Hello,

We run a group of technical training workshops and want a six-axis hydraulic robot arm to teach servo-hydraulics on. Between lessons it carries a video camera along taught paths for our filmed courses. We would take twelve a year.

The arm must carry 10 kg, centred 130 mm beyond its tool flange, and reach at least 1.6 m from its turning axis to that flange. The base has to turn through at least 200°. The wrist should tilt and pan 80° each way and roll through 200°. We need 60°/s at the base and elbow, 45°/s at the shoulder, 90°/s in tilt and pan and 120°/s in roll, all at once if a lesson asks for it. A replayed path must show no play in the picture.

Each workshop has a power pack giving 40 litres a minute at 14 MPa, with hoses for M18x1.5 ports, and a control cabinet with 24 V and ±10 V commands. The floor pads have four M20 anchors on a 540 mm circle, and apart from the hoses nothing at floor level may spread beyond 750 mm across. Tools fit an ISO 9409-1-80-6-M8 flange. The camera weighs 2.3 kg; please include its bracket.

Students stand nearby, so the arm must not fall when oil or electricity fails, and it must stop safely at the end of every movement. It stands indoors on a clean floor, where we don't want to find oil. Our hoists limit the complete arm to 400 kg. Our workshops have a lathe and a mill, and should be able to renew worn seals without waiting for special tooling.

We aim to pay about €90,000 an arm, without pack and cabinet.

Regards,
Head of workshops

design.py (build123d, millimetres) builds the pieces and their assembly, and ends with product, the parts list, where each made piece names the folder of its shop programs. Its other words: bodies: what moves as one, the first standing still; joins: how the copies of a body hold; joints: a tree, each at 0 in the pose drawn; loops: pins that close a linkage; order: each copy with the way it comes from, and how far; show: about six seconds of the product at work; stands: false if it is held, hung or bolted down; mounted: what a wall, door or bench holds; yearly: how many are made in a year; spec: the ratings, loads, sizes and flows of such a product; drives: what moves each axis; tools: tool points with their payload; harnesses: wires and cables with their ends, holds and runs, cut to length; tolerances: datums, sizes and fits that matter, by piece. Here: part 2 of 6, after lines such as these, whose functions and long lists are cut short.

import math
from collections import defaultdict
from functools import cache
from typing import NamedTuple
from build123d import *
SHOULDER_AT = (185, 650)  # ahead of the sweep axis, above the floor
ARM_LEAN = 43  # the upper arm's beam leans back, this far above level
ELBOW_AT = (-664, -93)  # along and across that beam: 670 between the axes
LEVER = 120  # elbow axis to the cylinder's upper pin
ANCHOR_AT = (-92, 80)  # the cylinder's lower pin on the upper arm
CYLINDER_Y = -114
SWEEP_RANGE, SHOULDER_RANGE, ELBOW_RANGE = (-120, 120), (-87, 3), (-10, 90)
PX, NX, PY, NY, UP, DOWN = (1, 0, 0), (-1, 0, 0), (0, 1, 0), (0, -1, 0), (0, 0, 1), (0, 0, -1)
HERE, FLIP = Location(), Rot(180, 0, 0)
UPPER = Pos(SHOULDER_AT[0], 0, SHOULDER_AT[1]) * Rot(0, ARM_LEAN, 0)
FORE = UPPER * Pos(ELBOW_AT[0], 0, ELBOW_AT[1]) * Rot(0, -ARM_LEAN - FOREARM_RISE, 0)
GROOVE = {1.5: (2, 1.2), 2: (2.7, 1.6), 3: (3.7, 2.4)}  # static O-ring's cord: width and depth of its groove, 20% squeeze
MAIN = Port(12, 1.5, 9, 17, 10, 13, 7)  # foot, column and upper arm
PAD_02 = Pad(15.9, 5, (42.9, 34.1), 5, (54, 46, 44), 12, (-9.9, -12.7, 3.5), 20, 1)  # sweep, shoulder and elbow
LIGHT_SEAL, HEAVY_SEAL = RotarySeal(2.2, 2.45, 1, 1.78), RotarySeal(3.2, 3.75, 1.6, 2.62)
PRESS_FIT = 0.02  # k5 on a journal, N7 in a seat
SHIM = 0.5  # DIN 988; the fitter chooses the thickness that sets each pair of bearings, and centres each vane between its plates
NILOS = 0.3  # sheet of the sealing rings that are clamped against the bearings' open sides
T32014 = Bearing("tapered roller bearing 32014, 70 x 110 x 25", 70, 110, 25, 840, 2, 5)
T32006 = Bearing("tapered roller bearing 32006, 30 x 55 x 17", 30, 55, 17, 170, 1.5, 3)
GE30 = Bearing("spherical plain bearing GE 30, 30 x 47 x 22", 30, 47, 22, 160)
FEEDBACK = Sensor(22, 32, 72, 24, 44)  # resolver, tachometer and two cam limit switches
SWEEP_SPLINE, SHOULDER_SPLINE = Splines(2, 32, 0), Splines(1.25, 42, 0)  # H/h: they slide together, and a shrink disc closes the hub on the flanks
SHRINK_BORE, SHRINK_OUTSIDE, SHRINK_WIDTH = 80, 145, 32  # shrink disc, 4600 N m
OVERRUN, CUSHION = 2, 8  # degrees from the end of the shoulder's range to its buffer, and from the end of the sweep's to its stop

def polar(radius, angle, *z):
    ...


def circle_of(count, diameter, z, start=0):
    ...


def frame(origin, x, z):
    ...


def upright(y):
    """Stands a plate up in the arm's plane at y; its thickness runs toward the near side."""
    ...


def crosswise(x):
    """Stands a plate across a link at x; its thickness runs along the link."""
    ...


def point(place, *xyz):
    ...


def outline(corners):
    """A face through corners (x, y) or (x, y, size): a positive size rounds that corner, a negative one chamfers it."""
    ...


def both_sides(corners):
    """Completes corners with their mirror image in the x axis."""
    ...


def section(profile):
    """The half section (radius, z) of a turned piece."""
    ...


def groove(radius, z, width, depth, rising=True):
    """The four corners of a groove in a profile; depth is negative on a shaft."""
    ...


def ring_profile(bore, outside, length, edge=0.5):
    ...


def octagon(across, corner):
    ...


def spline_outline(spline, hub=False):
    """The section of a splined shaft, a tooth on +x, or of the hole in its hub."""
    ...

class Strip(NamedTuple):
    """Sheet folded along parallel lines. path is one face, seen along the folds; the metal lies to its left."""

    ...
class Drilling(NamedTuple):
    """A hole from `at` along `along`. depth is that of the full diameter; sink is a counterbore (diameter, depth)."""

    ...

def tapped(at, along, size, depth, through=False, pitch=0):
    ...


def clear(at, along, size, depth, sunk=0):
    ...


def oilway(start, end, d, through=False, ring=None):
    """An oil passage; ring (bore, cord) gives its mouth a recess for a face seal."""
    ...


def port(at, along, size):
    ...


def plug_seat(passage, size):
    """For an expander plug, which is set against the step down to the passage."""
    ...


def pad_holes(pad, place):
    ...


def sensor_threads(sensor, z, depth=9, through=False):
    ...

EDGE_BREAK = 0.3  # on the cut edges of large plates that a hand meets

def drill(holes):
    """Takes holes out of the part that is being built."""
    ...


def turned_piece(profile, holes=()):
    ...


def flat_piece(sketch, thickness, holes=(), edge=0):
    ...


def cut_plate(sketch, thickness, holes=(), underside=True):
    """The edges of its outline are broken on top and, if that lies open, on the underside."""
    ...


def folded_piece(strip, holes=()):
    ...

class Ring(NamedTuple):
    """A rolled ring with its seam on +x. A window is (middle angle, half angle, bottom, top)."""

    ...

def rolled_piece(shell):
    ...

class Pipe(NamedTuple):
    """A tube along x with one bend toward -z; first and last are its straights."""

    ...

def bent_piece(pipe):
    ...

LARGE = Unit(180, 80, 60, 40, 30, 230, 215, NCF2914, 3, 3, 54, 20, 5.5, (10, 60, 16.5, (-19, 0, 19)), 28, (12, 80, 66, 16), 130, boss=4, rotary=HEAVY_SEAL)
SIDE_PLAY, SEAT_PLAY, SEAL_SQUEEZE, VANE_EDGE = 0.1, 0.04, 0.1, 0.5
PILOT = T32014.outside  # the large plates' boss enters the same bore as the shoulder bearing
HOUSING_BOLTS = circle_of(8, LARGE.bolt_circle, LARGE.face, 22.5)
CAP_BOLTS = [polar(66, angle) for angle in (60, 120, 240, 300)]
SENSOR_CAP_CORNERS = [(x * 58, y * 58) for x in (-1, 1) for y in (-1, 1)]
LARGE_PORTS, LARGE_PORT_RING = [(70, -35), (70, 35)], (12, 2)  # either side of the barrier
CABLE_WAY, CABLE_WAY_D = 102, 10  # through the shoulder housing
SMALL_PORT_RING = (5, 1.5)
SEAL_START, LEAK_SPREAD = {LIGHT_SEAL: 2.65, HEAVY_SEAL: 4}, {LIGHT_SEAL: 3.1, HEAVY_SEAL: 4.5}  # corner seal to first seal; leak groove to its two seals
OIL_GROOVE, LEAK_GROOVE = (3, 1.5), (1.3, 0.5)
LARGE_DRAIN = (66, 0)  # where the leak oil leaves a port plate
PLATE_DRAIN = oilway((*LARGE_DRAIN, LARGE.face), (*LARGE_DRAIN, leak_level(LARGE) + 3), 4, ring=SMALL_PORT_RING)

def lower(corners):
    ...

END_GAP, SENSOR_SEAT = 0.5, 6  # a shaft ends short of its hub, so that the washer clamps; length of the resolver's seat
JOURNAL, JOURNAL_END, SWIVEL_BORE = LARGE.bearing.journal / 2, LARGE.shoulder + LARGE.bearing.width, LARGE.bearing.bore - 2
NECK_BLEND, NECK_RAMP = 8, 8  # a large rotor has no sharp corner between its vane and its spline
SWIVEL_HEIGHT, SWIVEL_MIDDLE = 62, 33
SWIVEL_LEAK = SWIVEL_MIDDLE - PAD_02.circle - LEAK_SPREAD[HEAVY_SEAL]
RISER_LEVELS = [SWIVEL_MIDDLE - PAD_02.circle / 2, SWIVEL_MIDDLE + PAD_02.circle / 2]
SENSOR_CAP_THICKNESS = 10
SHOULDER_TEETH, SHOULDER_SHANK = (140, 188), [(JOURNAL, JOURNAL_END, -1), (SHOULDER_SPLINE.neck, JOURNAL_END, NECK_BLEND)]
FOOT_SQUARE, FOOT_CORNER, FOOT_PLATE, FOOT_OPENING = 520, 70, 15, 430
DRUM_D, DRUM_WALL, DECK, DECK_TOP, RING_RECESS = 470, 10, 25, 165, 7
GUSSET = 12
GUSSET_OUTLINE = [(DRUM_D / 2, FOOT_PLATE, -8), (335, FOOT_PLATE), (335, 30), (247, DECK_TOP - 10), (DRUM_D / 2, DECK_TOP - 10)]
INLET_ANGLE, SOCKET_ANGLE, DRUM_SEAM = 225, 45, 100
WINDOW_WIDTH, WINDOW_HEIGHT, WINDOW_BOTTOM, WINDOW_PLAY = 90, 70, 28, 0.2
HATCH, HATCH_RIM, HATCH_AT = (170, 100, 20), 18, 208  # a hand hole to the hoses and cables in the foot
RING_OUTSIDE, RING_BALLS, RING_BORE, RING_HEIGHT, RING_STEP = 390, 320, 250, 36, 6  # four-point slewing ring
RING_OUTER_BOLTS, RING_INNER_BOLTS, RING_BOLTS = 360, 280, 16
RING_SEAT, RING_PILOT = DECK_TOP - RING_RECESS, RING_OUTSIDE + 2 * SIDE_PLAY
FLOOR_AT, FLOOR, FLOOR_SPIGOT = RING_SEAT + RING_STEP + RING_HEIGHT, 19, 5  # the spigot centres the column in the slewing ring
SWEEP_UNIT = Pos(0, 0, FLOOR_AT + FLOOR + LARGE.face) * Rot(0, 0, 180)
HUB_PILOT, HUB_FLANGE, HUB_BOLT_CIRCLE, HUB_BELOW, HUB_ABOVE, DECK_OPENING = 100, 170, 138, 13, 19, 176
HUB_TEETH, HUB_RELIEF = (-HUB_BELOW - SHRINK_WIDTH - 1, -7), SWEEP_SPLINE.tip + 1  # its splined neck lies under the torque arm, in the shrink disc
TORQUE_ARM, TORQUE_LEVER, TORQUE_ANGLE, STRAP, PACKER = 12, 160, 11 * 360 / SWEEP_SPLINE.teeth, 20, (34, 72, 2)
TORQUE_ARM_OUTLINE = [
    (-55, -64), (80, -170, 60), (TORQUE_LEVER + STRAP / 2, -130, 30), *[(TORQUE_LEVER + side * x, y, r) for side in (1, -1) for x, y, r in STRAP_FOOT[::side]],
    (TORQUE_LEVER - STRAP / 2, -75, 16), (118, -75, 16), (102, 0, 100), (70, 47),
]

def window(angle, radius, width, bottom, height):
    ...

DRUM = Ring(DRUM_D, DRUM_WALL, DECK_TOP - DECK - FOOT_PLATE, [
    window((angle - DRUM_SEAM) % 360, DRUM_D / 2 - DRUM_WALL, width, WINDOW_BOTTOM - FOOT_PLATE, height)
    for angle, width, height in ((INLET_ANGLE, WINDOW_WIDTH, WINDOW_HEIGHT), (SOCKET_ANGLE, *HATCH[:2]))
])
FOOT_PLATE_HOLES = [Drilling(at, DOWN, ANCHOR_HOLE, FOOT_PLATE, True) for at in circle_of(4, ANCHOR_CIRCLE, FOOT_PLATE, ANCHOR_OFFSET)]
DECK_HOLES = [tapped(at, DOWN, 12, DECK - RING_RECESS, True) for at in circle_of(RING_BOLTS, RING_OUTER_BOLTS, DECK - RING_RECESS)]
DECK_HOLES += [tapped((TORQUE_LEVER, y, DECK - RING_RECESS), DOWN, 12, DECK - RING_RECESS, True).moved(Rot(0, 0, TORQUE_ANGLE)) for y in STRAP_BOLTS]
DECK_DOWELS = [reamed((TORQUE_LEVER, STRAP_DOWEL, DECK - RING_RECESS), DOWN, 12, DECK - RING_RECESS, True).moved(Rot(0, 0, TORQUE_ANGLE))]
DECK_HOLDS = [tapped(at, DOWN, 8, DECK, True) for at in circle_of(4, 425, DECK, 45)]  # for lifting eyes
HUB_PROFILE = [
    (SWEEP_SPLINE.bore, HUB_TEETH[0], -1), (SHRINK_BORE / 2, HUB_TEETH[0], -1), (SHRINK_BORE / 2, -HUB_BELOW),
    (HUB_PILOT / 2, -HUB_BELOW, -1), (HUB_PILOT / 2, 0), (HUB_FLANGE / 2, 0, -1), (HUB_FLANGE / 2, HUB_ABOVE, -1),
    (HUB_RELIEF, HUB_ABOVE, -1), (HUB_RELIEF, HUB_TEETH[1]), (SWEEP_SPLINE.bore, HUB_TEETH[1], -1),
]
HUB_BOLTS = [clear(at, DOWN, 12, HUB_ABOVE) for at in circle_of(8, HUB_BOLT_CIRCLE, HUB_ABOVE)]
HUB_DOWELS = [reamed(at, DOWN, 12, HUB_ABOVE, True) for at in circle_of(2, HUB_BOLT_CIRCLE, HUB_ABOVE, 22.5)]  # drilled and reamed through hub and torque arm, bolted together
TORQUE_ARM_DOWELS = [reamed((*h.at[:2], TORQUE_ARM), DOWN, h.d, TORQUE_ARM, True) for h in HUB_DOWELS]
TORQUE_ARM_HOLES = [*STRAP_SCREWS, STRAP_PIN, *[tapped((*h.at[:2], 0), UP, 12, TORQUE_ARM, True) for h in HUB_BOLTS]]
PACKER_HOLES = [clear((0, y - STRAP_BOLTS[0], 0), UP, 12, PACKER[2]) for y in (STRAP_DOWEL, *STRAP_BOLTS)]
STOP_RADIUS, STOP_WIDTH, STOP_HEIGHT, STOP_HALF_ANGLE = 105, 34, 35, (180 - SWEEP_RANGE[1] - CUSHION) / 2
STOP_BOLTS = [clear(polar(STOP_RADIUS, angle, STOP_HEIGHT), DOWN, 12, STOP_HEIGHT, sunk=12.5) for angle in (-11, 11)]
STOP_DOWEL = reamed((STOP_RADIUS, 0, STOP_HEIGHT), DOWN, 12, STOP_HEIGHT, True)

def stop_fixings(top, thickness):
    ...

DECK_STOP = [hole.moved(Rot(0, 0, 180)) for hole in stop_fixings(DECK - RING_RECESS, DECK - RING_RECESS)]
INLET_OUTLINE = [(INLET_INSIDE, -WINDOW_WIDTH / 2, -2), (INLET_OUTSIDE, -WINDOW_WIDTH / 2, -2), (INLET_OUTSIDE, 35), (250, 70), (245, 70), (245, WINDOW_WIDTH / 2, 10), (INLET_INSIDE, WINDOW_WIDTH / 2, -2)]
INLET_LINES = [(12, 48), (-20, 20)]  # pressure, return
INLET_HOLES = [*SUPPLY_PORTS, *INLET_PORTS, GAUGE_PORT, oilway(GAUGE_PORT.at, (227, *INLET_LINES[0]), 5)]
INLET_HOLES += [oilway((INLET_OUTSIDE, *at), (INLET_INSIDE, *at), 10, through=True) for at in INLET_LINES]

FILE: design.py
# The dump valve stands on the block, outside the drum. Without current its spring joins pressure, at its side, to return, under its nose
DUMP_AT, DUMP_NOSE = (260, INLET_LINES[1][0]), (14, 32)  # diameter and depth of the bore for its nose
DUMP_PORT = tapped((*DUMP_AT, WINDOW_HEIGHT), DOWN, 20, 15, pitch=1.5)
DUMP_FEED = oilway((DUMP_AT[0], -WINDOW_WIDTH / 2, INLET_LINES[0][1]), (DUMP_AT[0], *INLET_LINES[0]), 7)
DUMP_PLUG = plug_seat(DUMP_FEED, 8)
INLET_HOLES += [DUMP_PORT, Drilling(DUMP_PORT.at, DOWN, *DUMP_NOSE), oilway(DUMP_PORT.at, (*DUMP_AT, INLET_LINES[1][1]), 8), DUMP_FEED, DUMP_PLUG]
HATCH_FRAME = Rot(0, 0, SOCKET_ANGLE) * Pos(0, 0, WINDOW_BOTTOM + HATCH[1] / 2) * crosswise(HATCH_AT)
HATCH_BOLTS = [(x * (HATCH[0] / 2 - 12), y * (HATCH[1] / 2 - 12)) for x in (-1, 1) for y in (-1, 1)]
HATCH_THREADS = [tapped((*at, HATCH[2]), DOWN, 6, 13) for at in HATCH_BOLTS]
SOCKETS, SOCKET_PLATE, SOCKET_THREAD = HATCH_FRAME * Pos(0, 0, HATCH[2]), 10, 20  # the hatch's cover
SOCKET_PLATE_SCREWS = [clear((*at, SOCKET_PLATE), DOWN, 6, SOCKET_PLATE) for at in HATCH_BOLTS]
SOCKET_HOLES = [tapped((x, 0, SOCKET_PLATE), DOWN, SOCKET_THREAD, SOCKET_PLATE, True, 1.5) for x in (-20, 20)]


def foot_plate_outline():
    with BuildSketch() as plan:
        RectangleRounded(FOOT_SQUARE, FOOT_SQUARE, FOOT_CORNER, rotation=45)
        Circle(FOOT_OPENING / 2, mode=Mode.SUBTRACT)
    return plan.sketch


def make_foot_plate():
    return cut_plate(foot_plate_outline(), FOOT_PLATE, FOOT_PLATE_HOLES, underside=False)


def make_foot_drum():
    return rolled_piece(DRUM)


def make_foot_deck():
    with BuildPart() as deck:
        Cylinder(DRUM_D / 2, DECK, align=(Align.CENTER, Align.CENTER, Align.MIN))
        chamfer(deck.edges().group_by(Axis.Z)[-1], EDGE_BREAK)
        with Locations((0, 0, DECK)):
            CounterBoreHole(DECK_OPENING / 2, RING_PILOT / 2, RING_RECESS)
        drill(DECK_HOLES + DECK_DOWELS + DECK_STOP + DECK_HOLDS)
    return deck.part


def make_gusset():
    return flat_piece(outline(GUSSET_OUTLINE), GUSSET)


def make_inlet_block():
    return flat_piece(outline(INLET_OUTLINE), WINDOW_HEIGHT, INLET_HOLES)


def hatch_frame_outline():
    with BuildSketch() as front:
        RectangleRounded(*HATCH[:2], 2)
        RectangleRounded(*[size - 2 * HATCH_RIM for size in HATCH[:2]], HATCH_RIM, mode=Mode.SUBTRACT)
    return front.sketch


def make_hatch_frame():
    return flat_piece(hatch_frame_outline(), HATCH[2], HATCH_THREADS)


def socket_plate_outline():
    return RectangleRounded(HATCH[0] - 6, HATCH[1] - 6, 8)


def make_socket_plate():
    return flat_piece(socket_plate_outline(), SOCKET_PLATE, SOCKET_HOLES + SOCKET_PLATE_SCREWS)


def make_reaction_hub():
    with BuildPart() as hub:
        revolve(section(HUB_PROFILE), Axis.Z)
        extrude(spline_outline(SWEEP_SPLINE, hub=True), -HUB_TEETH[0], dir=DOWN, mode=Mode.SUBTRACT)
        drill(HUB_BOLTS + HUB_DOWELS)
    return hub.part


def torque_arm_outline():
    with BuildSketch() as plan:
        Circle(HUB_FLANGE / 2)
        add(outline(TORQUE_ARM_OUTLINE))
        Circle(HUB_PILOT / 2 + END_GAP, mode=Mode.SUBTRACT)
    return plan.sketch


def make_torque_arm():
    return flat_piece(torque_arm_outline(), TORQUE_ARM, TORQUE_ARM_HOLES + TORQUE_ARM_DOWELS)


def packer_outline():
    return RectangleRounded(*PACKER[:2], 10)


def make_packer():
    return flat_piece(packer_outline(), PACKER[2], PACKER_HOLES)


def stop_outline():
    with BuildSketch() as plan:
        Circle(STOP_RADIUS + STOP_WIDTH / 2)
        Circle(STOP_RADIUS - STOP_WIDTH / 2, mode=Mode.SUBTRACT)
        Polygon((0, 0), *[polar(RING_BORE, side * STOP_HALF_ANGLE) for side in (-1, 1)], align=None, mode=Mode.INTERSECT)
    return plan.sketch


def make_stop_block():
    return flat_piece(stop_outline(), STOP_HEIGHT, [*STOP_BOLTS, STOP_DOWEL])


# ---------------------------------------------------------------- column
COLUMN_D, COLUMN_WALL, COLUMN_TOP = 370, 8, 720
COLUMN_BOTTOM, COLUMN_INSIDE = FLOOR_AT + FLOOR, COLUMN_D / 2 - COLUMN_WALL
CHEEK_OUT, CHEEK, CHEEK_BOTTOM = 170, 24, 255  # ground from plate of 25
CHEEK_IN = CHEEK_OUT - CHEEK
BULKHEAD_AT, BULKHEAD_SIZE = (188, 0, 450), (40, 110, 40)
COLUMN = Ring(COLUMN_D, COLUMN_WALL, COLUMN_TOP - COLUMN_BOTTOM, [
    (0, math.degrees(math.asin(CHEEK_OUT / COLUMN_INSIDE)), CHEEK_BOTTOM - COLUMN_BOTTOM, COLUMN_TOP),
    window(180, COLUMN_INSIDE, BULKHEAD_SIZE[1], BULKHEAD_AT[2] - COLUMN_BOTTOM, BULKHEAD_SIZE[2]),
])
FLOOR_BOLTS = [clear(at, DOWN, 12, FLOOR) for at in circle_of(RING_BOLTS, RING_INNER_BOLTS, FLOOR, 180 / RING_BOLTS)]
FLOOR_HOLES = [*FLOOR_BOLTS, *stop_fixings(FLOOR, FLOOR + FLOOR_SPIGOT), *[tapped((x, y, FLOOR), DOWN, 12, FLOOR + FLOOR_SPIGOT, True) for x, y, _ in HOUSING_BOLTS]]

# The cheeks' origin is the shoulder axis.
CHEEK_OUTLINE = [
    (-145, CHEEK_BOTTOM - SHOULDER_AT[1]), (-9, CHEEK_BOTTOM - SHOULDER_AT[1]), (15, -360, 20), (15, -165, 20), (115, -65, 60),
    (115, 48, 60), (48, 115, 60), (-48, 115, 40), (-93, COLUMN_TOP - SHOULDER_AT[1], 20), (-145, COLUMN_TOP - SHOULDER_AT[1]),
]
COLUMN_FRONT = Strip([(-17, CHEEK_BOTTOM - SHOULDER_AT[1]), (8, -358), (8, -169), (99, -78)], 6, 8, 2 * CHEEK_IN)
SHOULDER = Pos(SHOULDER_AT[0], 0, SHOULDER_AT[1])
SHOULDER_UNIT = SHOULDER * frame((0, -CHEEK_OUT - LARGE.face, 0), NX, PY)
RATING_PLATE, RATING_PLATE_AT = (70, 62, 1.5), (-45, -310)
RATING_PLATE_HOLES = [clear((x * 29, y * 25, RATING_PLATE[2]), DOWN, 4, RATING_PLATE[2]) for x in (-1, 1) for y in (-1, 1)]
SHOULDER_MANIFOLD_BOLTS = [(85, -24), (85, 24)]
EARTH_POINT, CHEEK_EYE = tapped((-74, -352, CHEEK), DOWN, 6, 14), tapped((-42, -186, CHEEK), DOWN, 10, CHEEK, True)  # the second takes a lifting eye
NEAR_CHEEK_HOLES = [
    EARTH_POINT, CHEEK_EYE,
    *[tapped((x, y, CHEEK), DOWN, 12, CHEEK, True) for x, y, _ in HOUSING_BOLTS],
    *[tapped((-x, y, CHEEK), DOWN, 8, CHEEK, True) for x, y in SHOULDER_MANIFOLD_BOLTS],
    *[oilway((-x, y, CHEEK), (-x, y, 0), d, through=True) for d, places in ((10, LARGE_PORTS), (PLATE_DRAIN.d, [LARGE_DRAIN])) for x, y in places],
    *[tapped((RATING_PLATE_AT[0] + h.at[0], RATING_PLATE_AT[1] + h.at[1], CHEEK), DOWN, 4, 9) for h in RATING_PLATE_HOLES],
    Drilling((0, -CABLE_WAY, CHEEK), DOWN, CABLE_WAY_D, CHEEK, True),
]
FAR_CHEEK_HOLES = [tapped((*at[:2], 0), UP, size, CHEEK, True) for size, places in ((8, CAP_BOLTS), (CHEEK_EYE.thread, [CHEEK_EYE.at])) for at in places]

# The shoulder's stop: a hexagon beam between the cheeks carries two long buffers, out of the oil, and a striker on the arm meets each
BEAM, BEAM_ANGLE, BUFFER = 60, 245, (168, 34, 25)
BEAM_RADIUS = 2 * (BEAM / 2 + BUFFER[2])  # the buffers' faces point at the shoulder axis
STOP_BEAM = SHOULDER * upright(0) * Rot(0, 0, BEAM_ANGLE - 90) * Pos(0, BEAM_RADIUS)
BUFFER_SEATS = [Rot(0, 0, 90 + side * 120) * frame((BEAM / 2, 0, 0), UP, PX) for side in (-1, 1)]
BUFFER_SCREWS = [clear((x, 0, BUFFER[2]), DOWN, 5, BUFFER[2], sunk=16) for x in (-60, 0, 60)]
BEAM_TIE = tapped((0, BEAM / 2, 95), NY, 4, 6)
BEAM_HOLES = [BEAM_TIE, *[tapped((*h.at[:2], 0), DOWN, 5, 13).moved(place) for place in BUFFER_SEATS for h in BUFFER_SCREWS]]

BULKHEAD = Rot(0, 0, 180) * Pos(*BULKHEAD_AT)
BULKHEAD_LINES, BULKHEAD_CABLES = [(-45, BULKHEAD_SIZE[2] / 2), (-18, BULKHEAD_SIZE[2] / 2)], (26, BULKHEAD_SIZE[2] / 2)  # pressure, return
BULKHEAD_OUT = [port((BULKHEAD_SIZE[0] / 2, *at), NX, MAIN) for at in BULKHEAD_LINES]
BULKHEAD_IN = [port((-BULKHEAD_SIZE[0] / 2, *at), PX, MAIN) for at in BULKHEAD_LINES]
BULKHEAD_GLAND = tapped((BULKHEAD_SIZE[0] / 2, *BULKHEAD_CABLES), NX, SOCKET_THREAD, 12, pitch=1.5)
BULKHEAD_HOLES = [*BULKHEAD_OUT, *BULKHEAD_IN, BULKHEAD_GLAND, Drilling(BULKHEAD_GLAND.at, NX, 18, BULKHEAD_SIZE[0], True)]
BULKHEAD_HOLES += [Drilling(h.at, NX, 10, BULKHEAD_SIZE[0], True) for h in BULKHEAD_OUT]

# Shelf and lid close the column behind the arm; the shelf carries the column's board
SHELF_AT, SHELF, SHELF_EDGE, POST_LENGTH = 602, 4, -20, 110
POST_RADIUS, POST_ANGLES, LUG = 165, (110, 160, 200, 250), (21, 24, 8)
LUG_HOLES = [tapped((POST_RADIUS, 0, LUG[2]), DOWN, 6, LUG[2], True)]
BOARD, BOARD_HOLES, STANDOFF = (110, 84, 1.6), [(x * 50, y * 37) for x in (-1, 1) for y in (-1, 1)], 8
COLUMN_BOARD = Pos(-102, 0, 0) * Rot(0, 0, 90)
POST_HOLES = [clear(polar(POST_RADIUS, angle, SHELF), DOWN, 6, SHELF) for angle in POST_ANGLES]
SHELF_STANDOFFS = [tapped((*at, SHELF), DOWN, 3, SHELF, True).moved(COLUMN_BOARD) for at in BOARD_HOLES]
SHELF_TIES = [tapped((SHELF_EDGE - 12, y, SHELF), DOWN, 4, SHELF, True) for y in (-70, 70)]
HANDLE_SCREW, LID_SCREW = clear((-42, 72, 0), UP, 6, SHELF), tapped((-30, 150, SHELF), DOWN, 8, SHELF, True)
HANDLE_D, HANDLE_HEIGHT, HANDLE_ROUND, HANDLE_THREAD = 15, 32, 4, tapped((0, 0, 0), UP, 6, 12)
HANDLE_PROFILE = [(0, 0), (HANDLE_D / 2, 0, -0.5), (HANDLE_D / 2, HANDLE_HEIGHT, HANDLE_ROUND), (0, HANDLE_HEIGHT)]

# The swivel block turns with the column round the sweep rotor, takes the oil from it and carries the sweep valve
SWIVEL = SWEEP_UNIT * Pos(0, 0, LARGE.face)
SWIVEL_BLANK, SWIVEL_FRONT, SWIVEL_SIDE = 192, 89, 68
SWIVEL_OUTLINE = both_sides([(SWIVEL_FRONT, 32), (62, SWIVEL_SIDE), (-50, SWIVEL_SIDE), (-62, 56)])
SWIVEL_SEALS = [SWIVEL_LEAK - LEAK_SPREAD[HEAVY_SEAL]] + [SWIVEL_MIDDLE + k * PAD_02.circle for k in (-1, 0, 1)]
SWIVEL_GROOVES = sorted([(z, HEAVY_SEAL.width, HEAVY_SEAL.depth) for z in SWIVEL_SEALS] + [(z, 6, 4) for z in RISER_LEVELS] + [(SWIVEL_LEAK, *LEAK_GROOVE)], reverse=True)
SWIVEL_PROFILE = [
    (SWIVEL_BORE / 2, LARGE.boss + END_GAP, -0.5), (PILOT / 2, LARGE.boss + END_GAP), (PILOT / 2, 0, -0.5),
    (SWIVEL_BLANK / 2, 0), (SWIVEL_BLANK / 2, SWIVEL_HEIGHT), (SWIVEL_BORE / 2, SWIVEL_HEIGHT, -0.5),
    *[c for z, width, depth in SWIVEL_GROOVES for c in groove(SWIVEL_BORE / 2, z, width, depth, rising=False)],
]


def working_lines(front, height, ring=None):
    """From A and B of a pad that faces +x, down to the two ports of a large actuator."""
    lines = []
    for x, y in LARGE_PORTS:
        bend = (x, math.copysign(PAD_02.circle / 2, y), height)
        lines += [oilway((front, *bend[1:]), (x - 2, *bend[1:]), PAD_02.port), oilway((x, y, 0), (x, y, 2), 10, ring=ring), oilway((x, y, 0), bend, 4.5)]
    return lines


SWIVEL_PAD = frame((SWIVEL_FRONT, 0, SWIVEL_MIDDLE), PY, PX)
SWIVEL_BOLTS = [clear((*at, SWIVEL_HEIGHT), DOWN, 8, SWIVEL_HEIGHT) for at in CAP_BOLTS]
SWIVEL_PORTS = [port((x, side * SWIVEL_SIDE, z), (0, -side, 0), MAIN) for side, places in ((1, (14, -14)), (-1, (6, -20))) for x, z in zip(places, RISER_LEVELS)]
SWIVEL_EYES = [tapped((side * 50, -side * 28, SWIVEL_HEIGHT), DOWN, 8, 14) for side in (-1, 1)]  # the sweep unit is lowered on two lifting eyes
SWIVEL_VENT = Drilling((SWIVEL_OUTLINE[3][0], 0, LARGE.boss + 1.5), PX, 4, 16)  # of the room over the bearing
SWIVEL_HOLES = [
    SWIVEL_VENT, *SWIVEL_BOLTS, *SWIVEL_PORTS, *SWIVEL_EYES, *pad_holes(PAD_02, SWIVEL_PAD), *sensor_threads(FEEDBACK, SWIVEL_HEIGHT), *working_lines(SWIVEL_FRONT, SWIVEL_MIDDLE),
    *[oilway((SWIVEL_FRONT, 0, z), (SWIVEL_BORE / 2 + 1, 0, z), PAD_02.port) for z in RISER_LEVELS],
    *[Drilling(h.at, h.along, 5.5, SWIVEL_SIDE - round(math.sqrt((SWIVEL_BORE / 2 + 1) ** 2 - h.at[0] ** 2))) for h in SWIVEL_PORTS],
]

SHOULDER_MANIFOLD = SHOULDER_UNIT * Pos(0, 0, LARGE.face + CHEEK)  # on the near cheek's inner face
SHOULDER_MANIFOLD_FRONT, SHOULDER_MANIFOLD_SIDE, SHOULDER_MANIFOLD_HEIGHT = 135, 50, 50
SHOULDER_MANIFOLD_OUTLINE = both_sides([(SHOULDER_MANIFOLD_FRONT, SHOULDER_MANIFOLD_SIDE, -2), (57, SHOULDER_MANIFOLD_SIDE, -2)])
SHOULDER_PAD = frame((SHOULDER_MANIFOLD_FRONT, 0, SHOULDER_MANIFOLD_HEIGHT / 2), PY, PX)
SHOULDER_FEEDS = [(122, (SHOULDER_MANIFOLD_HEIGHT - PAD_02.circle) / 2), (98, (SHOULDER_MANIFOLD_HEIGHT + PAD_02.circle) / 2)]  # pressure, return
SHOULDER_PORTS = [port((x, -SHOULDER_MANIFOLD_SIDE, z), PY, MAIN) for x, z in SHOULDER_FEEDS]
SHOULDER_MANIFOLD_SCREWS = [clear((*at, SHOULDER_MANIFOLD_HEIGHT), DOWN, 8, SHOULDER_MANIFOLD_HEIGHT) for at in SHOULDER_MANIFOLD_BOLTS]
SHOULDER_MANIFOLD_HOLES = [
    *SHOULDER_MANIFOLD_SCREWS, *SHOULDER_PORTS, *pad_holes(PAD_02, SHOULDER_PAD), *working_lines(SHOULDER_MANIFOLD_FRONT, SHOULDER_MANIFOLD_HEIGHT / 2, LARGE_PORT_RING),
    *[oilway((SHOULDER_MANIFOLD_FRONT, 0, z), (x, 0, z), PAD_02.port) for x, z in (SHOULDER_FEEDS[0], (LARGE_DRAIN[0], SHOULDER_FEEDS[1][1]))],
    oilway((*LARGE_DRAIN, 0), (*LARGE_DRAIN, SHOULDER_FEEDS[1][1]), PLATE_DRAIN.d, ring=SMALL_PORT_RING),
    *[Drilling(h.at, h.along, 6, SHOULDER_MANIFOLD_SIDE + 1) for h in SHOULDER_PORTS],
]

COVER_ACROSS, COVER_HEIGHT, COVER_ROOM, COVER_TOP, COVER_CORNER = 130, 30, 108, 3, 6
CAP_D, SENSOR_CAP_SQUARE = 155, 140
SENSOR_CAP = SHOULDER_UNIT * FLIP * Pos(0, 0, LARGE.face)
SENSOR_CAP_BOLTS, BEARING_CAP_BOLTS = ([clear((*at, SENSOR_CAP_THICKNESS), DOWN, 8, SENSOR_CAP_THICKNESS, sunk=5) for at in places] for places in (SENSOR_CAP_CORNERS, CAP_BOLTS))
CAP_GREASE = tapped((43, 0, SENSOR_CAP_THICKNESS), DOWN, 6, SENSOR_CAP_THICKNESS, True)
COVER_BOLTS = [clear(at, DOWN, 4, COVER_HEIGHT, sunk=6) for at in circle_of(4, 124, COVER_HEIGHT, 22.5)[::2] + circle_of(2, 124, COVER_HEIGHT, -22.5)]
CAP_SENSOR = Pos(0, 0, SENSOR_CAP_THICKNESS) * Rot(0, 0, -90)  # its cable runs straight out through the cover's notch
SENSOR_CAP_HOLES = SENSOR_CAP_BOLTS + [h.moved(CAP_SENSOR) for h in sensor_threads(FEEDBACK, 0, SENSOR_CAP_THICKNESS - LARGE.boss - END_GAP, True)]
SENSOR_CAP_HOLES += [tapped((*h.at[:2], SENSOR_CAP_THICKNESS), DOWN, 4, SENSOR_CAP_THICKNESS, True) for h in COVER_BOLTS]
COVER_NOTCH = (8, 14)  # for the sensor's lead, underneath
SHOULDER_SHIM, PITCH_SHIM = (100, T32014.outside), (T32006.bore, 36)  # narrower than any of DIN 988, to clear the cages
CAP_RECESS = T32014.room - LARGE.boss + END_GAP
BEARING_CAP_PROFILE = [
    (0, CAP_RECESS), (SHOULDER_SHIM[0] / 2, CAP_RECESS), (SHOULDER_SHIM[0] / 2, SHIM - LARGE.boss, -0.5), ((PILOT - SIDE_PLAY) / 2, SHIM - LARGE.boss, -0.5), ((PILOT - SIDE_PLAY) / 2, 0),
    (CAP_D / 2, 0, -0.5), (CAP_D / 2, SENSOR_CAP_THICKNESS, -2), (0, SENSOR_CAP_THICKNESS),
]


def make_column_floor():
    spigot = (RING_BORE - SIDE_PLAY) / 2
    return turned_piece([(PILOT / 2, -FLOOR_SPIGOT), (spigot, -FLOOR_SPIGOT, -0.5), (spigot, 0), (COLUMN_D / 2, 0), (COLUMN_D / 2, FLOOR), (PILOT / 2, FLOOR)], FLOOR_HOLES)


def make_column_shell():
    with BuildPart() as shell:
        add(rolled_piece(COLUMN))
        _, sill, *_, rim = shell.edges().filter_by(GeomType.CIRCLE).group_by(Axis.Z)
        jambs = shell.edges().filter_by(Axis.Z).filter_by(lambda edge: abs(edge.center().Y) > CHEEK_OUT + 1)
        chamfer(sill + rim + jambs, EDGE_BREAK)
    return shell.part


def cheek(holes):
    with BuildSketch() as side:
        add(outline(CHEEK_OUTLINE))
        Circle(PILOT / 2, mode=Mode.SUBTRACT)
    return cut_plate(side.sketch, CHEEK, holes)


def make_near_cheek():
    return cheek(NEAR_CHEEK_HOLES)


def make_far_cheek():
    return cheek(FAR_CHEEK_HOLES)


def make_column_front():
    with BuildPart() as front:
        add(folded_piece(COLUMN_FRONT))
        chamfer(front.edges().filter_by(Axis.Z).sort_by(Axis.Y)[-2:], EDGE_BREAK)
    return front.part


def make_stop_beam():
    with BuildPart() as beam:
        with BuildSketch():
            RegularPolygon(BEAM / 2, 6, major_radius=False)
        extrude(amount=CHEEK_IN, both=True)
        drill(BEAM_HOLES)
    return beam.part


def buffer_outline():
    return RectangleRounded(*BUFFER[:2], 4)


def make_shoulder_buffer():
    return flat_piece(buffer_outline(), BUFFER[2], BUFFER_SCREWS)


def bulkhead_outline():
    return RectangleRounded(*BULKHEAD_SIZE[:2], 3)


def make_bulkhead():
    return flat_piece(bulkhead_outline(), BULKHEAD_SIZE[2], BULKHEAD_HOLES)


def shelf_lug_outline():
    with BuildSketch() as plan:
        with Locations((COLUMN_INSIDE, 0)):
            Rectangle(2 * LUG[0], LUG[1])
        Circle(COLUMN_INSIDE, mode=Mode.INTERSECT)
    return plan.sketch


def make_shelf_lug():
    return flat_piece(shelf_lug_outline(), LUG[2], LUG_HOLES)


def half_moon():
    with BuildSketch() as plan:
        Circle(COLUMN_INSIDE - 1.5)
        split(bisect_by=Plane.YZ.offset(SHELF_EDGE), keep=Keep.BOTTOM)
        fillet(plan.vertices(), 6)
    return plan.sketch


def make_shelf():
    return flat_piece(half_moon(), SHELF, POST_HOLES + SHELF_STANDOFFS + SHELF_TIES)


def make_column_lid():
    return cut_plate(half_moon(), SHELF, [*POST_HOLES, HANDLE_SCREW, LID_SCREW])


def make_lid_handle():
    return turned_piece(HANDLE_PROFILE, [HANDLE_THREAD])


def rating_plate_outline():
    return RectangleRounded(*RATING_PLATE[:2], 3)


def make_rating_plate():
    return flat_piece(rating_plate_outline(), RATING_PLATE[2], RATING_PLATE_HOLES)


def make_axis_board():
    with BuildSketch() as plan:
        RectangleRounded(*BOARD[:2], 2)
        with Locations(*BOARD_HOLES):
            Circle(3.2 / 2, mode=Mode.SUBTRACT)
    return flat_piece(plan.sketch, BOARD[2])


def make_swivel_block():
    with BuildPart() as block:
        revolve(section(SWIVEL_PROFILE), Axis.Z)
        extrude(outline(SWIVEL_OUTLINE), 2 * SWIVEL_HEIGHT, both=True, mode=Mode.INTERSECT)
        drill(SWIVEL_HOLES)
    return block.part


def make_shoulder_manifold():
    return flat_piece(outline(SHOULDER_MANIFOLD_OUTLINE), SHOULDER_MANIFOLD_HEIGHT, SHOULDER_MANIFOLD_HOLES)


def sensor_cap_outline():
    with BuildSketch() as plan:
        RectangleRounded(SENSOR_CAP_SQUARE, SENSOR_CAP_SQUARE, 10)
    return plan.sketch


def make_sensor_cap():
    with BuildPart() as cap:
        extrude(sensor_cap_outline(), SENSOR_CAP_THICKNESS, dir=UP)
        chamfer(cap.edges().group_by(Axis.Z)[-1], 1)
        with Locations(FLIP):
            CounterBoreHole(FEEDBACK.sleeve / 2 + 2, PILOT / 2, LARGE.boss + END_GAP)
        drill(SENSOR_CAP_HOLES)
    return cap.part


def cover_notch():
    with BuildSketch() as plan:
        with Locations((0, (COVER_ROOM + COVER_ACROSS) / 4)):
            SlotOverall(COVER_ACROSS - COVER_ROOM + COVER_NOTCH[0], COVER_NOTCH[0], rotation=90)
    return plan.sketch


def make_sensor_cover():
    with BuildPart() as cover:
        extrude(octagon(COVER_ACROSS, COVER_CORNER), COVER_HEIGHT, dir=UP)
        chamfer(cover.edges().group_by(Axis.Z)[-1], 1)
        with BuildSketch():
            Circle(COVER_ROOM / 2)
        extrude(amount=COVER_HEIGHT - COVER_TOP, mode=Mode.SUBTRACT)
        extrude(cover_notch(), COVER_NOTCH[1], mode=Mode.SUBTRACT)
        drill(COVER_BOLTS)
    return cover.part


def make_bearing_cap():
    return turned_piece(BEARING_CAP_PROFILE, [*BEARING_CAP_BOLTS, CAP_GREASE])


def shim_outline(bore, outside):
    with BuildSketch() as plan:
        Circle(outside / 2 - SIDE_PLAY)
        Circle(bore / 2 + SIDE_PLAY, mode=Mode.SUBTRACT)
    return plan.sketch


def shim(bore, outside):
    return flat_piece(shim_outline(bore, outside), SHIM)


def make_shoulder_shim():
    return shim(*SHOULDER_SHIM)


def make_pitch_shim():
    return shim(*PITCH_SHIM)


# ---------------------------------------------------------------- upper arm: a welded box, cranked toward the elbow
ARM_HALF, ARM_SIDE, ARM_WEB, ARM_TOP, ARM_BELLY = 50, 8, 6, 42, -56
ARM_OUTLINE = [(0, ARM_BELLY), (0, ARM_TOP), (-580, ARM_TOP, 80), (-696, -55), (-638, -136), (-505, ARM_BELLY, 80)]
ARM_HUB_D, ARM_HUB_LENGTH, SHAFT_D = 110, 178, 72
ELBOW_HUB_D, ELBOW_HUB_LENGTH, AXLE_D = 70, 103 - 2 * NILOS, 42
BOSS_D, BOSS_NOSE = 70, 56
WELD_PLAY, WEB_INSET = 0.4, 6
TOP_WEB = Strip([(-135, ARM_TOP - WEB_INSET), (-574, ARM_TOP - WEB_INSET), (-680, -53)], ARM_WEB, 8, 2 * (ARM_HALF - ARM_SIDE))
BELLY_WEB = Strip([(-632, -125), (-507, ARM_BELLY + WEB_INSET), (-40, ARM_BELLY + WEB_INSET)], ARM_WEB, 8, 2 * (ARM_HALF - ARM_SIDE))
ARM_MANIFOLD_AT, ARM_MANIFOLD_LENGTH, ARM_MANIFOLD_BOLTS = -380, 40, (-28, 8)
ARM_SIDE_TIE = tapped((-200, 0, 0), UP, 4, ARM_SIDE, True)
ARM_EYE = tapped((-298, 0, ARM_SIDE), DOWN, 8, ARM_SIDE, True)  # for a lifting eye; a screw shuts it
HANGER_AT, HANGER, HANGER_BOLTS = -500, 15, (-36, -16)
ARM_SIDE_HOLES = [ARM_SIDE_TIE, ARM_EYE] + [tapped((ARM_MANIFOLD_AT + ARM_MANIFOLD_LENGTH / 2, z, ARM_SIDE), DOWN, 8, ARM_SIDE, True) for z in ARM_MANIFOLD_BOLTS]
ARM_SIDE_HOLES += [tapped((HANGER_AT + HANGER / 2, z, ARM_SIDE), DOWN, 6, ARM_SIDE, True) for z in HANGER_BOLTS]
ARM_HUB_SHOULDER = ARM_HUB_LENGTH / 2 - SHRINK_WIDTH - 1  # a shrink disc clamps each of its noses on the shaft
ARM_HUB_END = [(ARM_HUB_D / 2, ARM_HUB_SHOULDER, -1), (SHRINK_BORE / 2, ARM_HUB_SHOULDER), (SHRINK_BORE / 2, ARM_HUB_LENGTH / 2, -0.5), (SHAFT_D / 2, ARM_HUB_LENGTH / 2, -0.5)]
ARM_HUB_PROFILE = lower(ARM_HUB_END) + ARM_HUB_END
ELBOW_HUB_NOSE = 3
ELBOW_HUB_PROFILE = [
    (AXLE_D / 2, 0, -0.5), (AXLE_D / 2 + 4, 0), (AXLE_D / 2 + 4, ELBOW_HUB_NOSE), (ELBOW_HUB_D / 2, ELBOW_HUB_NOSE, -2),
    (ELBOW_HUB_D / 2, ELBOW_HUB_LENGTH - ELBOW_HUB_NOSE, -2), (AXLE_D / 2 + 4, ELBOW_HUB_LENGTH - ELBOW_HUB_NOSE), (AXLE_D / 2 + 4, ELBOW_HUB_LENGTH), (AXLE_D / 2, ELBOW_HUB_LENGTH, -0.5),
]
AXLE_LOCK = tapped((ELBOW_HUB_D / 2, 0, ELBOW_HUB_LENGTH / 2), NX, 10, (ELBOW_HUB_D - AXLE_D) / 2 + 1, True)
AXLE_FLAT = (1.5, 20)  # for the set screw: depth, length

# Each striker is welded into an ear of both arm sides; x runs out along its face, and y back from it
STRIKER, STRIKER_INSIDE = (35, 30, BUFFER[0]), 77
STRIKERS = [(side, BEAM_ANGLE + ARM_LEAN - end + side * (30 + OVERRUN)) for side, end in zip((1, -1), SHOULDER_RANGE)]
STRIKER_EAR = [(0, 0), (STRIKER_INSIDE, 0), (STRIKER_INSIDE, STRIKER[1]), (110, STRIKER[1]), (105, 46), (0, 115)]

# The shoulder shaft is hollow, so that the broach passes through. The rotor fills it under the near shrink disc, and a plug under the far one
SHAFT_HALF, SHAFT_BORE, SHAFT_PLUG = CHEEK_OUT - LARGE.boss, 56, 40
SHAFT_TEETH = (SHOULDER_TEETH[0] + NECK_RAMP - LARGE.face - CHEEK_OUT + 1, ARM_HUB_SHOULDER - 4)
SHAFT_PLUG_PROFILE = [(0, 0), *[((SHAFT_BORE - SEAT_PLAY) / 2, z, -1) for z in (0, SHAFT_PLUG)], (0, SHAFT_PLUG)]
SHAFT_END = [((SHAFT_D - SEAT_PLAY) / 2, ARM_HUB_LENGTH / 2 - END_GAP, -0.5), (T32014.journal / 2, ARM_HUB_LENGTH / 2 - END_GAP), (T32014.journal / 2, SHAFT_HALF, -1), (SHAFT_BORE / 2, SHAFT_HALF, -1)]
SHAFT_PROFILE = [*lower(SHAFT_END), *SHAFT_END, (SHAFT_BORE / 2, SHAFT_TEETH[1]), (SHOULDER_SPLINE.bore, SHAFT_TEETH[1]), (SHOULDER_SPLINE.bore, SHAFT_TEETH[0], -1), (SHAFT_BORE / 2, SHAFT_TEETH[0])]
SHAFT_SPACER_PROFILE = ring_profile(T32014.bore + 2 * SIDE_PLAY, 80, SHAFT_HALF - T32014.width - NILOS - ARM_HUB_LENGTH / 2)

PIN_SHOULDER, PIN_FILLET = 36, 0.5


def pin_end(reach):
    """The journal of a cylinder pin whose eye is centred at reach."""
    start, end = reach - GE30.width / 2, reach + GE30.width / 2 - END_GAP
    return [(PIN_SHOULDER / 2, start, -1), (GE30.journal / 2, start, PIN_FILLET), (GE30.journal / 2, end, -1), (0, end)], [tapped((0, 0, end), DOWN, 8, 14)]


# The anchor post is pressed into a stout boss, which alone is welded; a screw from the far side keeps it there
BOSS_START, BOSS_LENGTH, POST_SEAT = ARM_HALF + 4, 150, 50
POST_START = BOSS_LENGTH - POST_SEAT
ANCHOR_BOSS_PROFILE = [
    (0, 0), (BOSS_D / 2, 0, -1), (BOSS_D / 2, BOSS_LENGTH - 25), (BOSS_NOSE / 2, BOSS_LENGTH), (PIN_SHOULDER / 2, BOSS_LENGTH, -1), (PIN_SHOULDER / 2, POST_START), (0, POST_START),
]
POST_SCREW = clear((0, 0, 0), UP, 10, POST_START, sunk=57)
POST_END, POST_THREAD = pin_end(BOSS_START - POST_START - CYLINDER_Y)
POST_D = PIN_SHOULDER + 2 * PRESS_FIT
ANCHOR_POST_PROFILE = [(0, 0), (POST_D / 2, 0, -1), (POST_D / 2, *POST_END[0][1:]), *POST_END[1:]]
ANCHOR_POST_HOLES = [*POST_THREAD, tapped((0, 0, 0), UP, 10, 20)]

# The arm manifold hangs from the arm's far side. It shares the oil between the cylinder and the feed tubes to the forearm.
ARM_MANIFOLD = UPPER * crosswise(ARM_MANIFOLD_AT)
FEED_YS, FEED_Z, ARM_MANIFOLD_TOP, ARM_MANIFOLD_BOTTOM, ARM_MANIFOLD_SIDE = (92, 120), -172, -135, -195, 133  # pressure, return
ARM_MANIFOLD_FOOT = ARM_HALF + 12
ARM_MANIFOLD_OUTLINE = [
    (ARM_HALF, 22), (ARM_HALF, -150, 10), (78, ARM_MANIFOLD_BOTTOM), (ARM_MANIFOLD_SIDE, ARM_MANIFOLD_BOTTOM, -2), (ARM_MANIFOLD_SIDE, ARM_MANIFOLD_TOP, -2),
    (76, ARM_MANIFOLD_TOP, 8), (ARM_MANIFOLD_FOOT, -45, 40), (ARM_MANIFOLD_FOOT, 22, -2),
]
ARM_MANIFOLD_SCREWS = [clear((ARM_MANIFOLD_FOOT, z, ARM_MANIFOLD_LENGTH / 2), NX, 8, ARM_MANIFOLD_FOOT - ARM_HALF) for z in ARM_MANIFOLD_BOLTS]
ARM_INLETS = [port((y, ARM_MANIFOLD_BOTTOM, ARM_MANIFOLD_LENGTH / 2), PY, MAIN) for y in FEED_YS]
ARM_OUTLETS = [port((y, ARM_MANIFOLD_TOP, ARM_MANIFOLD_LENGTH / 2), NY, MAIN) for y in FEED_YS]
FEED_PORTS = [port((y, FEED_Z, 0), UP, MAIN) for y in FEED_YS]
ARM_TIE = tapped((ARM_MANIFOLD_SIDE, -160, ARM_MANIFOLD_LENGTH / 2), NX, 4, 5)

ARM_MANIFOLD_HOLES = [
    *ARM_MANIFOLD_SCREWS, *ARM_INLETS, *ARM_OUTLETS, *FEED_PORTS, ARM_TIE,
    *[Drilling(h.at, h.along, 8, ARM_MANIFOLD_TOP - ARM_MANIFOLD_BOTTOM, True) for h in ARM_INLETS],
    *[Drilling(h.at, h.along, MAIN.bore, ARM_MANIFOLD_LENGTH / 2) for h in FEED_PORTS],
]
FEED_TUBE = Pipe(MAIN, 224, 30, 80, 32)

# A hanger and its cleat grip the feed tubes and keep the hoses' pull off the cutting rings
CLEAT_MIDDLE, CLEAT_HALF, CLEAT_HEIGHT, CLEAT_GAP = sum(FEED_YS) / 2, 25, 14, 1
HANGER_OUTLINE = [
    (ARM_HALF, -8), (ARM_HALF, -56), (CLEAT_MIDDLE - CLEAT_HALF, FEED_Z + CLEAT_GAP / 2), (CLEAT_MIDDLE + CLEAT_HALF, FEED_Z + CLEAT_GAP / 2),
    (CLEAT_MIDDLE + CLEAT_HALF, FEED_Z + 20, -2), (94, FEED_Z + 20, 8), (ARM_MANIFOLD_FOOT, -56, 20), (ARM_MANIFOLD_FOOT, -8, -2),
]
CLEAT_OUTLINE = [(CLEAT_MIDDLE + side * CLEAT_HALF, FEED_Z - drop) for side, drop in ((-1, CLEAT_HEIGHT), (1, CLEAT_HEIGHT), (1, CLEAT_GAP / 2), (-1, CLEAT_GAP / 2))]
HANGER_SCREWS = [clear((ARM_MANIFOLD_FOOT, z, HANGER / 2), NX, 6, ARM_MANIFOLD_FOOT - ARM_HALF) for z in HANGER_BOLTS]
HANGER_HOLES = [*HANGER_SCREWS, tapped((CLEAT_MIDDLE, FEED_Z + CLEAT_GAP / 2, HANGER / 2), PY, 6, 20 - CLEAT_GAP / 2, True)]
CLEAT_SCREW = clear((CLEAT_MIDDLE, FEED_Z - CLEAT_HEIGHT, HANGER / 2), PY, 6, CLEAT_HEIGHT - CLEAT_GAP / 2)


def arm_side_outline():
    with BuildSketch() as side:
        add(outline(ARM_OUTLINE))
        Polygon((-165, ARM_TOP), (-10, ARM_TOP), (ANCHOR_AT[0] + 22, ANCHOR_AT[1] + 23), (ANCHOR_AT[0] - 24, ANCHOR_AT[1] + 21), align=None)
        for at, hole, rim in (((0, 0), ARM_HUB_D, 13), (ELBOW_AT, ELBOW_HUB_D, 15), (ANCHOR_AT, BOSS_D, 7)):
            with Locations(at):
                Circle(hole / 2 + rim)
        for hand, angle in STRIKERS:
            Polygon(*[(x, hand * y) for x, y in STRIKER_EAR[::hand]], align=None, rotation=angle)
        for at, hole in (((0, 0), ARM_HUB_D), (ELBOW_AT, ELBOW_HUB_D), (ANCHOR_AT, BOSS_D)):
            with Locations(at):
                Circle((hole + WELD_PLAY) / 2, mode=Mode.SUBTRACT)
    return side.sketch


def make_arm_side():
    return cut_plate(arm_side_outline(), ARM_SIDE, ARM_SIDE_HOLES)


def make_top_web():
    return folded_piece(TOP_WEB)


def make_belly_web():
    return folded_piece(BELLY_WEB)


def make_arm_hub():
    return turned_piece(ARM_HUB_PROFILE)


def make_elbow_hub():
    return turned_piece(ELBOW_HUB_PROFILE, [AXLE_LOCK])


def make_striker():
    with BuildPart() as bar:
        Box(*STRIKER)
    return bar.part


def make_anchor_boss():
    return turned_piece(ANCHOR_BOSS_PROFILE, [POST_SCREW])


def make_anchor_post():
    return turned_piece(ANCHOR_POST_PROFILE, ANCHOR_POST_HOLES)


def make_shoulder_shaft():
    with BuildPart() as shaft:
        revolve(section(SHAFT_PROFILE), Axis.Z)
        extrude(Pos(0, 0, SHAFT_TEETH[0]) * spline_outline(SHOULDER_SPLINE, hub=True), SHAFT_TEETH[1] - SHAFT_TEETH[0], dir=UP, mode=Mode.SUBTRACT)
    return shaft.part


def make_shaft_plug():
    return turned_piece(SHAFT_PLUG_PROFILE)


def make_shaft_spacer():
    return turned_piece(SHAFT_SPACER_PROFILE)


def make_arm_manifold():
    return flat_piece(outline(ARM_MANIFOLD_OUTLINE), ARM_MANIFOLD_LENGTH, ARM_MANIFOLD_HOLES)


def make_feed_tube():
    return bent_piece(FEED_TUBE)


def round_feed_tubes(corners):
    with BuildSketch() as end:
        add(outline(corners))
        with Locations(*[(y, FEED_Z) for y in FEED_YS]):
            Circle(MAIN.tube / 2, mode=Mode.SUBTRACT)
    return end.sketch


def make_tube_hanger():
    return flat_piece(round_feed_tubes(HANGER_OUTLINE), HANGER, HANGER_HOLES)


def make_tube_cleat():
    return flat_piece(round_feed_tubes(CLEAT_OUTLINE), HANGER, [CLEAT_SCREW])


# ---------------------------------------------------------------- elbow cylinder: z runs from the upper pin toward the rod eye, x is its top
UPPER_PIN, LOWER_PIN = Vector(point(FORE, LEVER, CYLINDER_Y, 0)), Vector(point(UPPER, ANCHOR_AT[0], CYLINDER_Y, ANCHOR_AT[1]))
CYLINDER = frame(UPPER_PIN, Vector(NY).cross(LOWER_PIN - UPPER_PIN), LOWER_PIN - UPPER_PIN)
ROD_EYE = CYLINDER * Pos(0, 0, (LOWER_PIN - UPPER_PIN).length)
BARREL_D, CYLINDER_BORE, ROD_D = 75, 40, 28
BARREL_START, BARREL_END, CYLINDER_FLAT, CAP_EYE, CAP_NECK = 70, 336, 35.5, 30, 42
GLAND_THREAD, GLAND_PITCH, GLAND_SCREWED, GLAND_SPIGOT, GLAND_HEAD, GLAND_NOSE = 56, 2, 16, 44, 13, 32
CYLINDER_PORTS, VALVE_AT = (51, 300), 130  # both ports are in the weldment, so the gland may tighten at any angle
PISTON_LENGTH, PISTON_SEAT, ROD_THREAD, ROD_PITCH = 28, 20, 20, 1.5
NUT_THREAD, NUT_ACROSS, ROD_NUT, NUT_ROOM = 18, 27, 18.5, 33  # the piston's nut, DIN 985
NUT_FLOOR = BARREL_START - ROD_NUT - 5.5
ROD_LENGTH, EYE_SHANK, EYE_D, EYE_THICKNESS, EYE_SCREWED = 339, 59, 66, 28, 20
ROD = ROD_EYE * Pos(0, 0, -EYE_SHANK - ROD_LENGTH)
# Each eye holds its bearing between a shoulder, toward the arm, and a snap ring
EYE_SEAT, EYE_SHOULDER, SNAP_GROOVE, SNAP_RING = 18, 43, (48.2, 1.6), (2.3, 1.5)

# The cap's seam is a U groove through the whole wall, TIG-rooted onto the cap's spigot, filled and dressed flush; the weld metal is not drawn
SEAM_SEAT, SEAM_ROOT, SEAM_FLOOR, SEAM_MOUTH, SEAM_ROUND = CYLINDER_BORE + 0.6, 1.5, 3, 6, 2.5  # the spigot's seat, where the hone runs out; root face; half widths
SEAM_CLEAR, SEAM_BRIDGE = 10, 4  # the flats stop this far short of the seam, and the manifold bridges it


def seam_flank(side):
    """Half of the groove, from its root outward."""
    root = SEAM_SEAT / 2 + SEAM_ROOT
    return [(root, BARREL_START), (root, BARREL_START + side * SEAM_FLOOR, SEAM_ROUND), (BARREL_D / 2, BARREL_START + side * SEAM_MOUTH)]


CYLINDER_CAP_PROFILE = [
    (0, -BARREL_D / 2), (BARREL_D / 2, -BARREL_D / 2, BARREL_D / 2 - 4), *seam_flank(-1)[::-1], ((SEAM_SEAT - SIDE_PLAY) / 2, BARREL_START),
    ((SEAM_SEAT - SIDE_PLAY) / 2, BARREL_START + 3, -0.5), (NUT_ROOM / 2, BARREL_START + 3), (NUT_ROOM / 2, NUT_FLOOR), (0, NUT_FLOOR),
]
ROD_PORT, CAP_PORT_RING = tapped((CYLINDER_FLAT, 0, CYLINDER_PORTS[1]), NX, MAIN.thread, CYLINDER_FLAT - CYLINDER_BORE / 2 + 1, True, MAIN.pitch), (10, 1.5)
CYLINDER_CAP_HOLES = [Drilling((CYLINDER_FLAT, 0, CYLINDER_PORTS[0]), NX, MAIN.bore, CYLINDER_FLAT - NUT_ROOM / 2 + 1, True)]
BARREL_PROFILE = [
    (CYLINDER_BORE / 2, BARREL_START + 7), (SEAM_SEAT / 2, BARREL_START + 6), (SEAM_SEAT / 2, BARREL_START), *seam_flank(1), (BARREL_D / 2, BARREL_END, -1), (GLAND_THREAD / 2, BARREL_END),
    *groove(GLAND_THREAD / 2, BARREL_END - GLAND_SCREWED, 5, 0.3, rising=False)[:3], (CYLINDER_BORE / 2, BARREL_END - GLAND_SCREWED - 2.5, -1),
]
CYLINDER_MANIFOLD = CYLINDER * frame((CYLINDER_FLAT, 0, VALVE_AT), UP, PX)
CYLINDER_MANIFOLD_SIZE, CYLINDER_MANIFOLD_BOLTS = (150, 52, 46), [(x * 34, y * 9) for x in (-1, 1) for y in (-1, 1)]
MANIFOLD_NOSE = 55  # ahead of the valve; its tail lies over the port in the cap
MANIFOLD_TAIL, CAP_LINE = MANIFOLD_NOSE - CYLINDER_MANIFOLD_SIZE[0], CYLINDER_PORTS[0] - VALVE_AT
BARREL_HOLES = [ROD_PORT] + [tapped((CYLINDER_FLAT, y, VALVE_AT + x), NX, 5, 7.5) for x, y in CYLINDER_MANIFOLD_BOLTS]
GLAND_RING, ROD_SEAL, WIPER = BARREL_END - 23, BARREL_END + 18, BARREL_END + 27
GLAND_TIP, GLAND_STEP = 36, CYLINDER_PORTS[1] + 7  # the oil passes round its tip, which stops the piston short of the port
GLAND_PROFILE = [
    (ROD_D / 2, BARREL_END - GLAND_SPIGOT, -0.5), (GLAND_TIP / 2, BARREL_END - GLAND_SPIGOT, -0.5), (GLAND_TIP / 2, GLAND_STEP), ((CYLINDER_BORE - SIDE_PLAY) / 2, GLAND_STEP, -0.5),
    *groove((CYLINDER_BORE - SIDE_PLAY) / 2, GLAND_RING, GROOVE[3][0], -GROOVE[3][1]),
    ((CYLINDER_BORE - SIDE_PLAY) / 2, BARREL_END - GLAND_SCREWED), (GLAND_THREAD / 2, BARREL_END - GLAND_SCREWED, -1.5),
    *groove(GLAND_THREAD / 2, BARREL_END - 2, 4, -1.5)[:3], (BARREL_D / 2, BARREL_END, -1), (BARREL_D / 2, BARREL_END + GLAND_HEAD, -2),
    (22, BARREL_END + GLAND_HEAD), (22, BARREL_END + GLAND_NOSE, -2), (ROD_D / 2, BARREL_END + GLAND_NOSE, -0.5),
    *groove(ROD_D / 2, WIPER, 4, 3, rising=False), *groove(ROD_D / 2, ROD_SEAL, 6, 3, rising=False),
]
GLAND_HOLES = [Drilling(at, DOWN, 6, 7) for at in circle_of(4, 58, BARREL_END + GLAND_HEAD, 45)]  # for a pin spanner
ROD_TAIL = -PISTON_LENGTH - ROD_NUT - 3.5
ROD_THREADS = [(NUT_THREAD, -PISTON_LENGTH, ROD_TAIL), (ROD_THREAD, ROD_LENGTH + 3, ROD_LENGTH + EYE_SCREWED)]
# The piston's O-ring passes clear over the nut's thread, and a cone with a rounded edge leads it onto its seat (ISO 3601-2)
RING_LEAD_ANGLE, RING_LEAD_ROUND = 15, 3
RING_LEAD = (PISTON_SEAT - NUT_THREAD) / 2 / math.tan(math.radians(RING_LEAD_ANGLE))
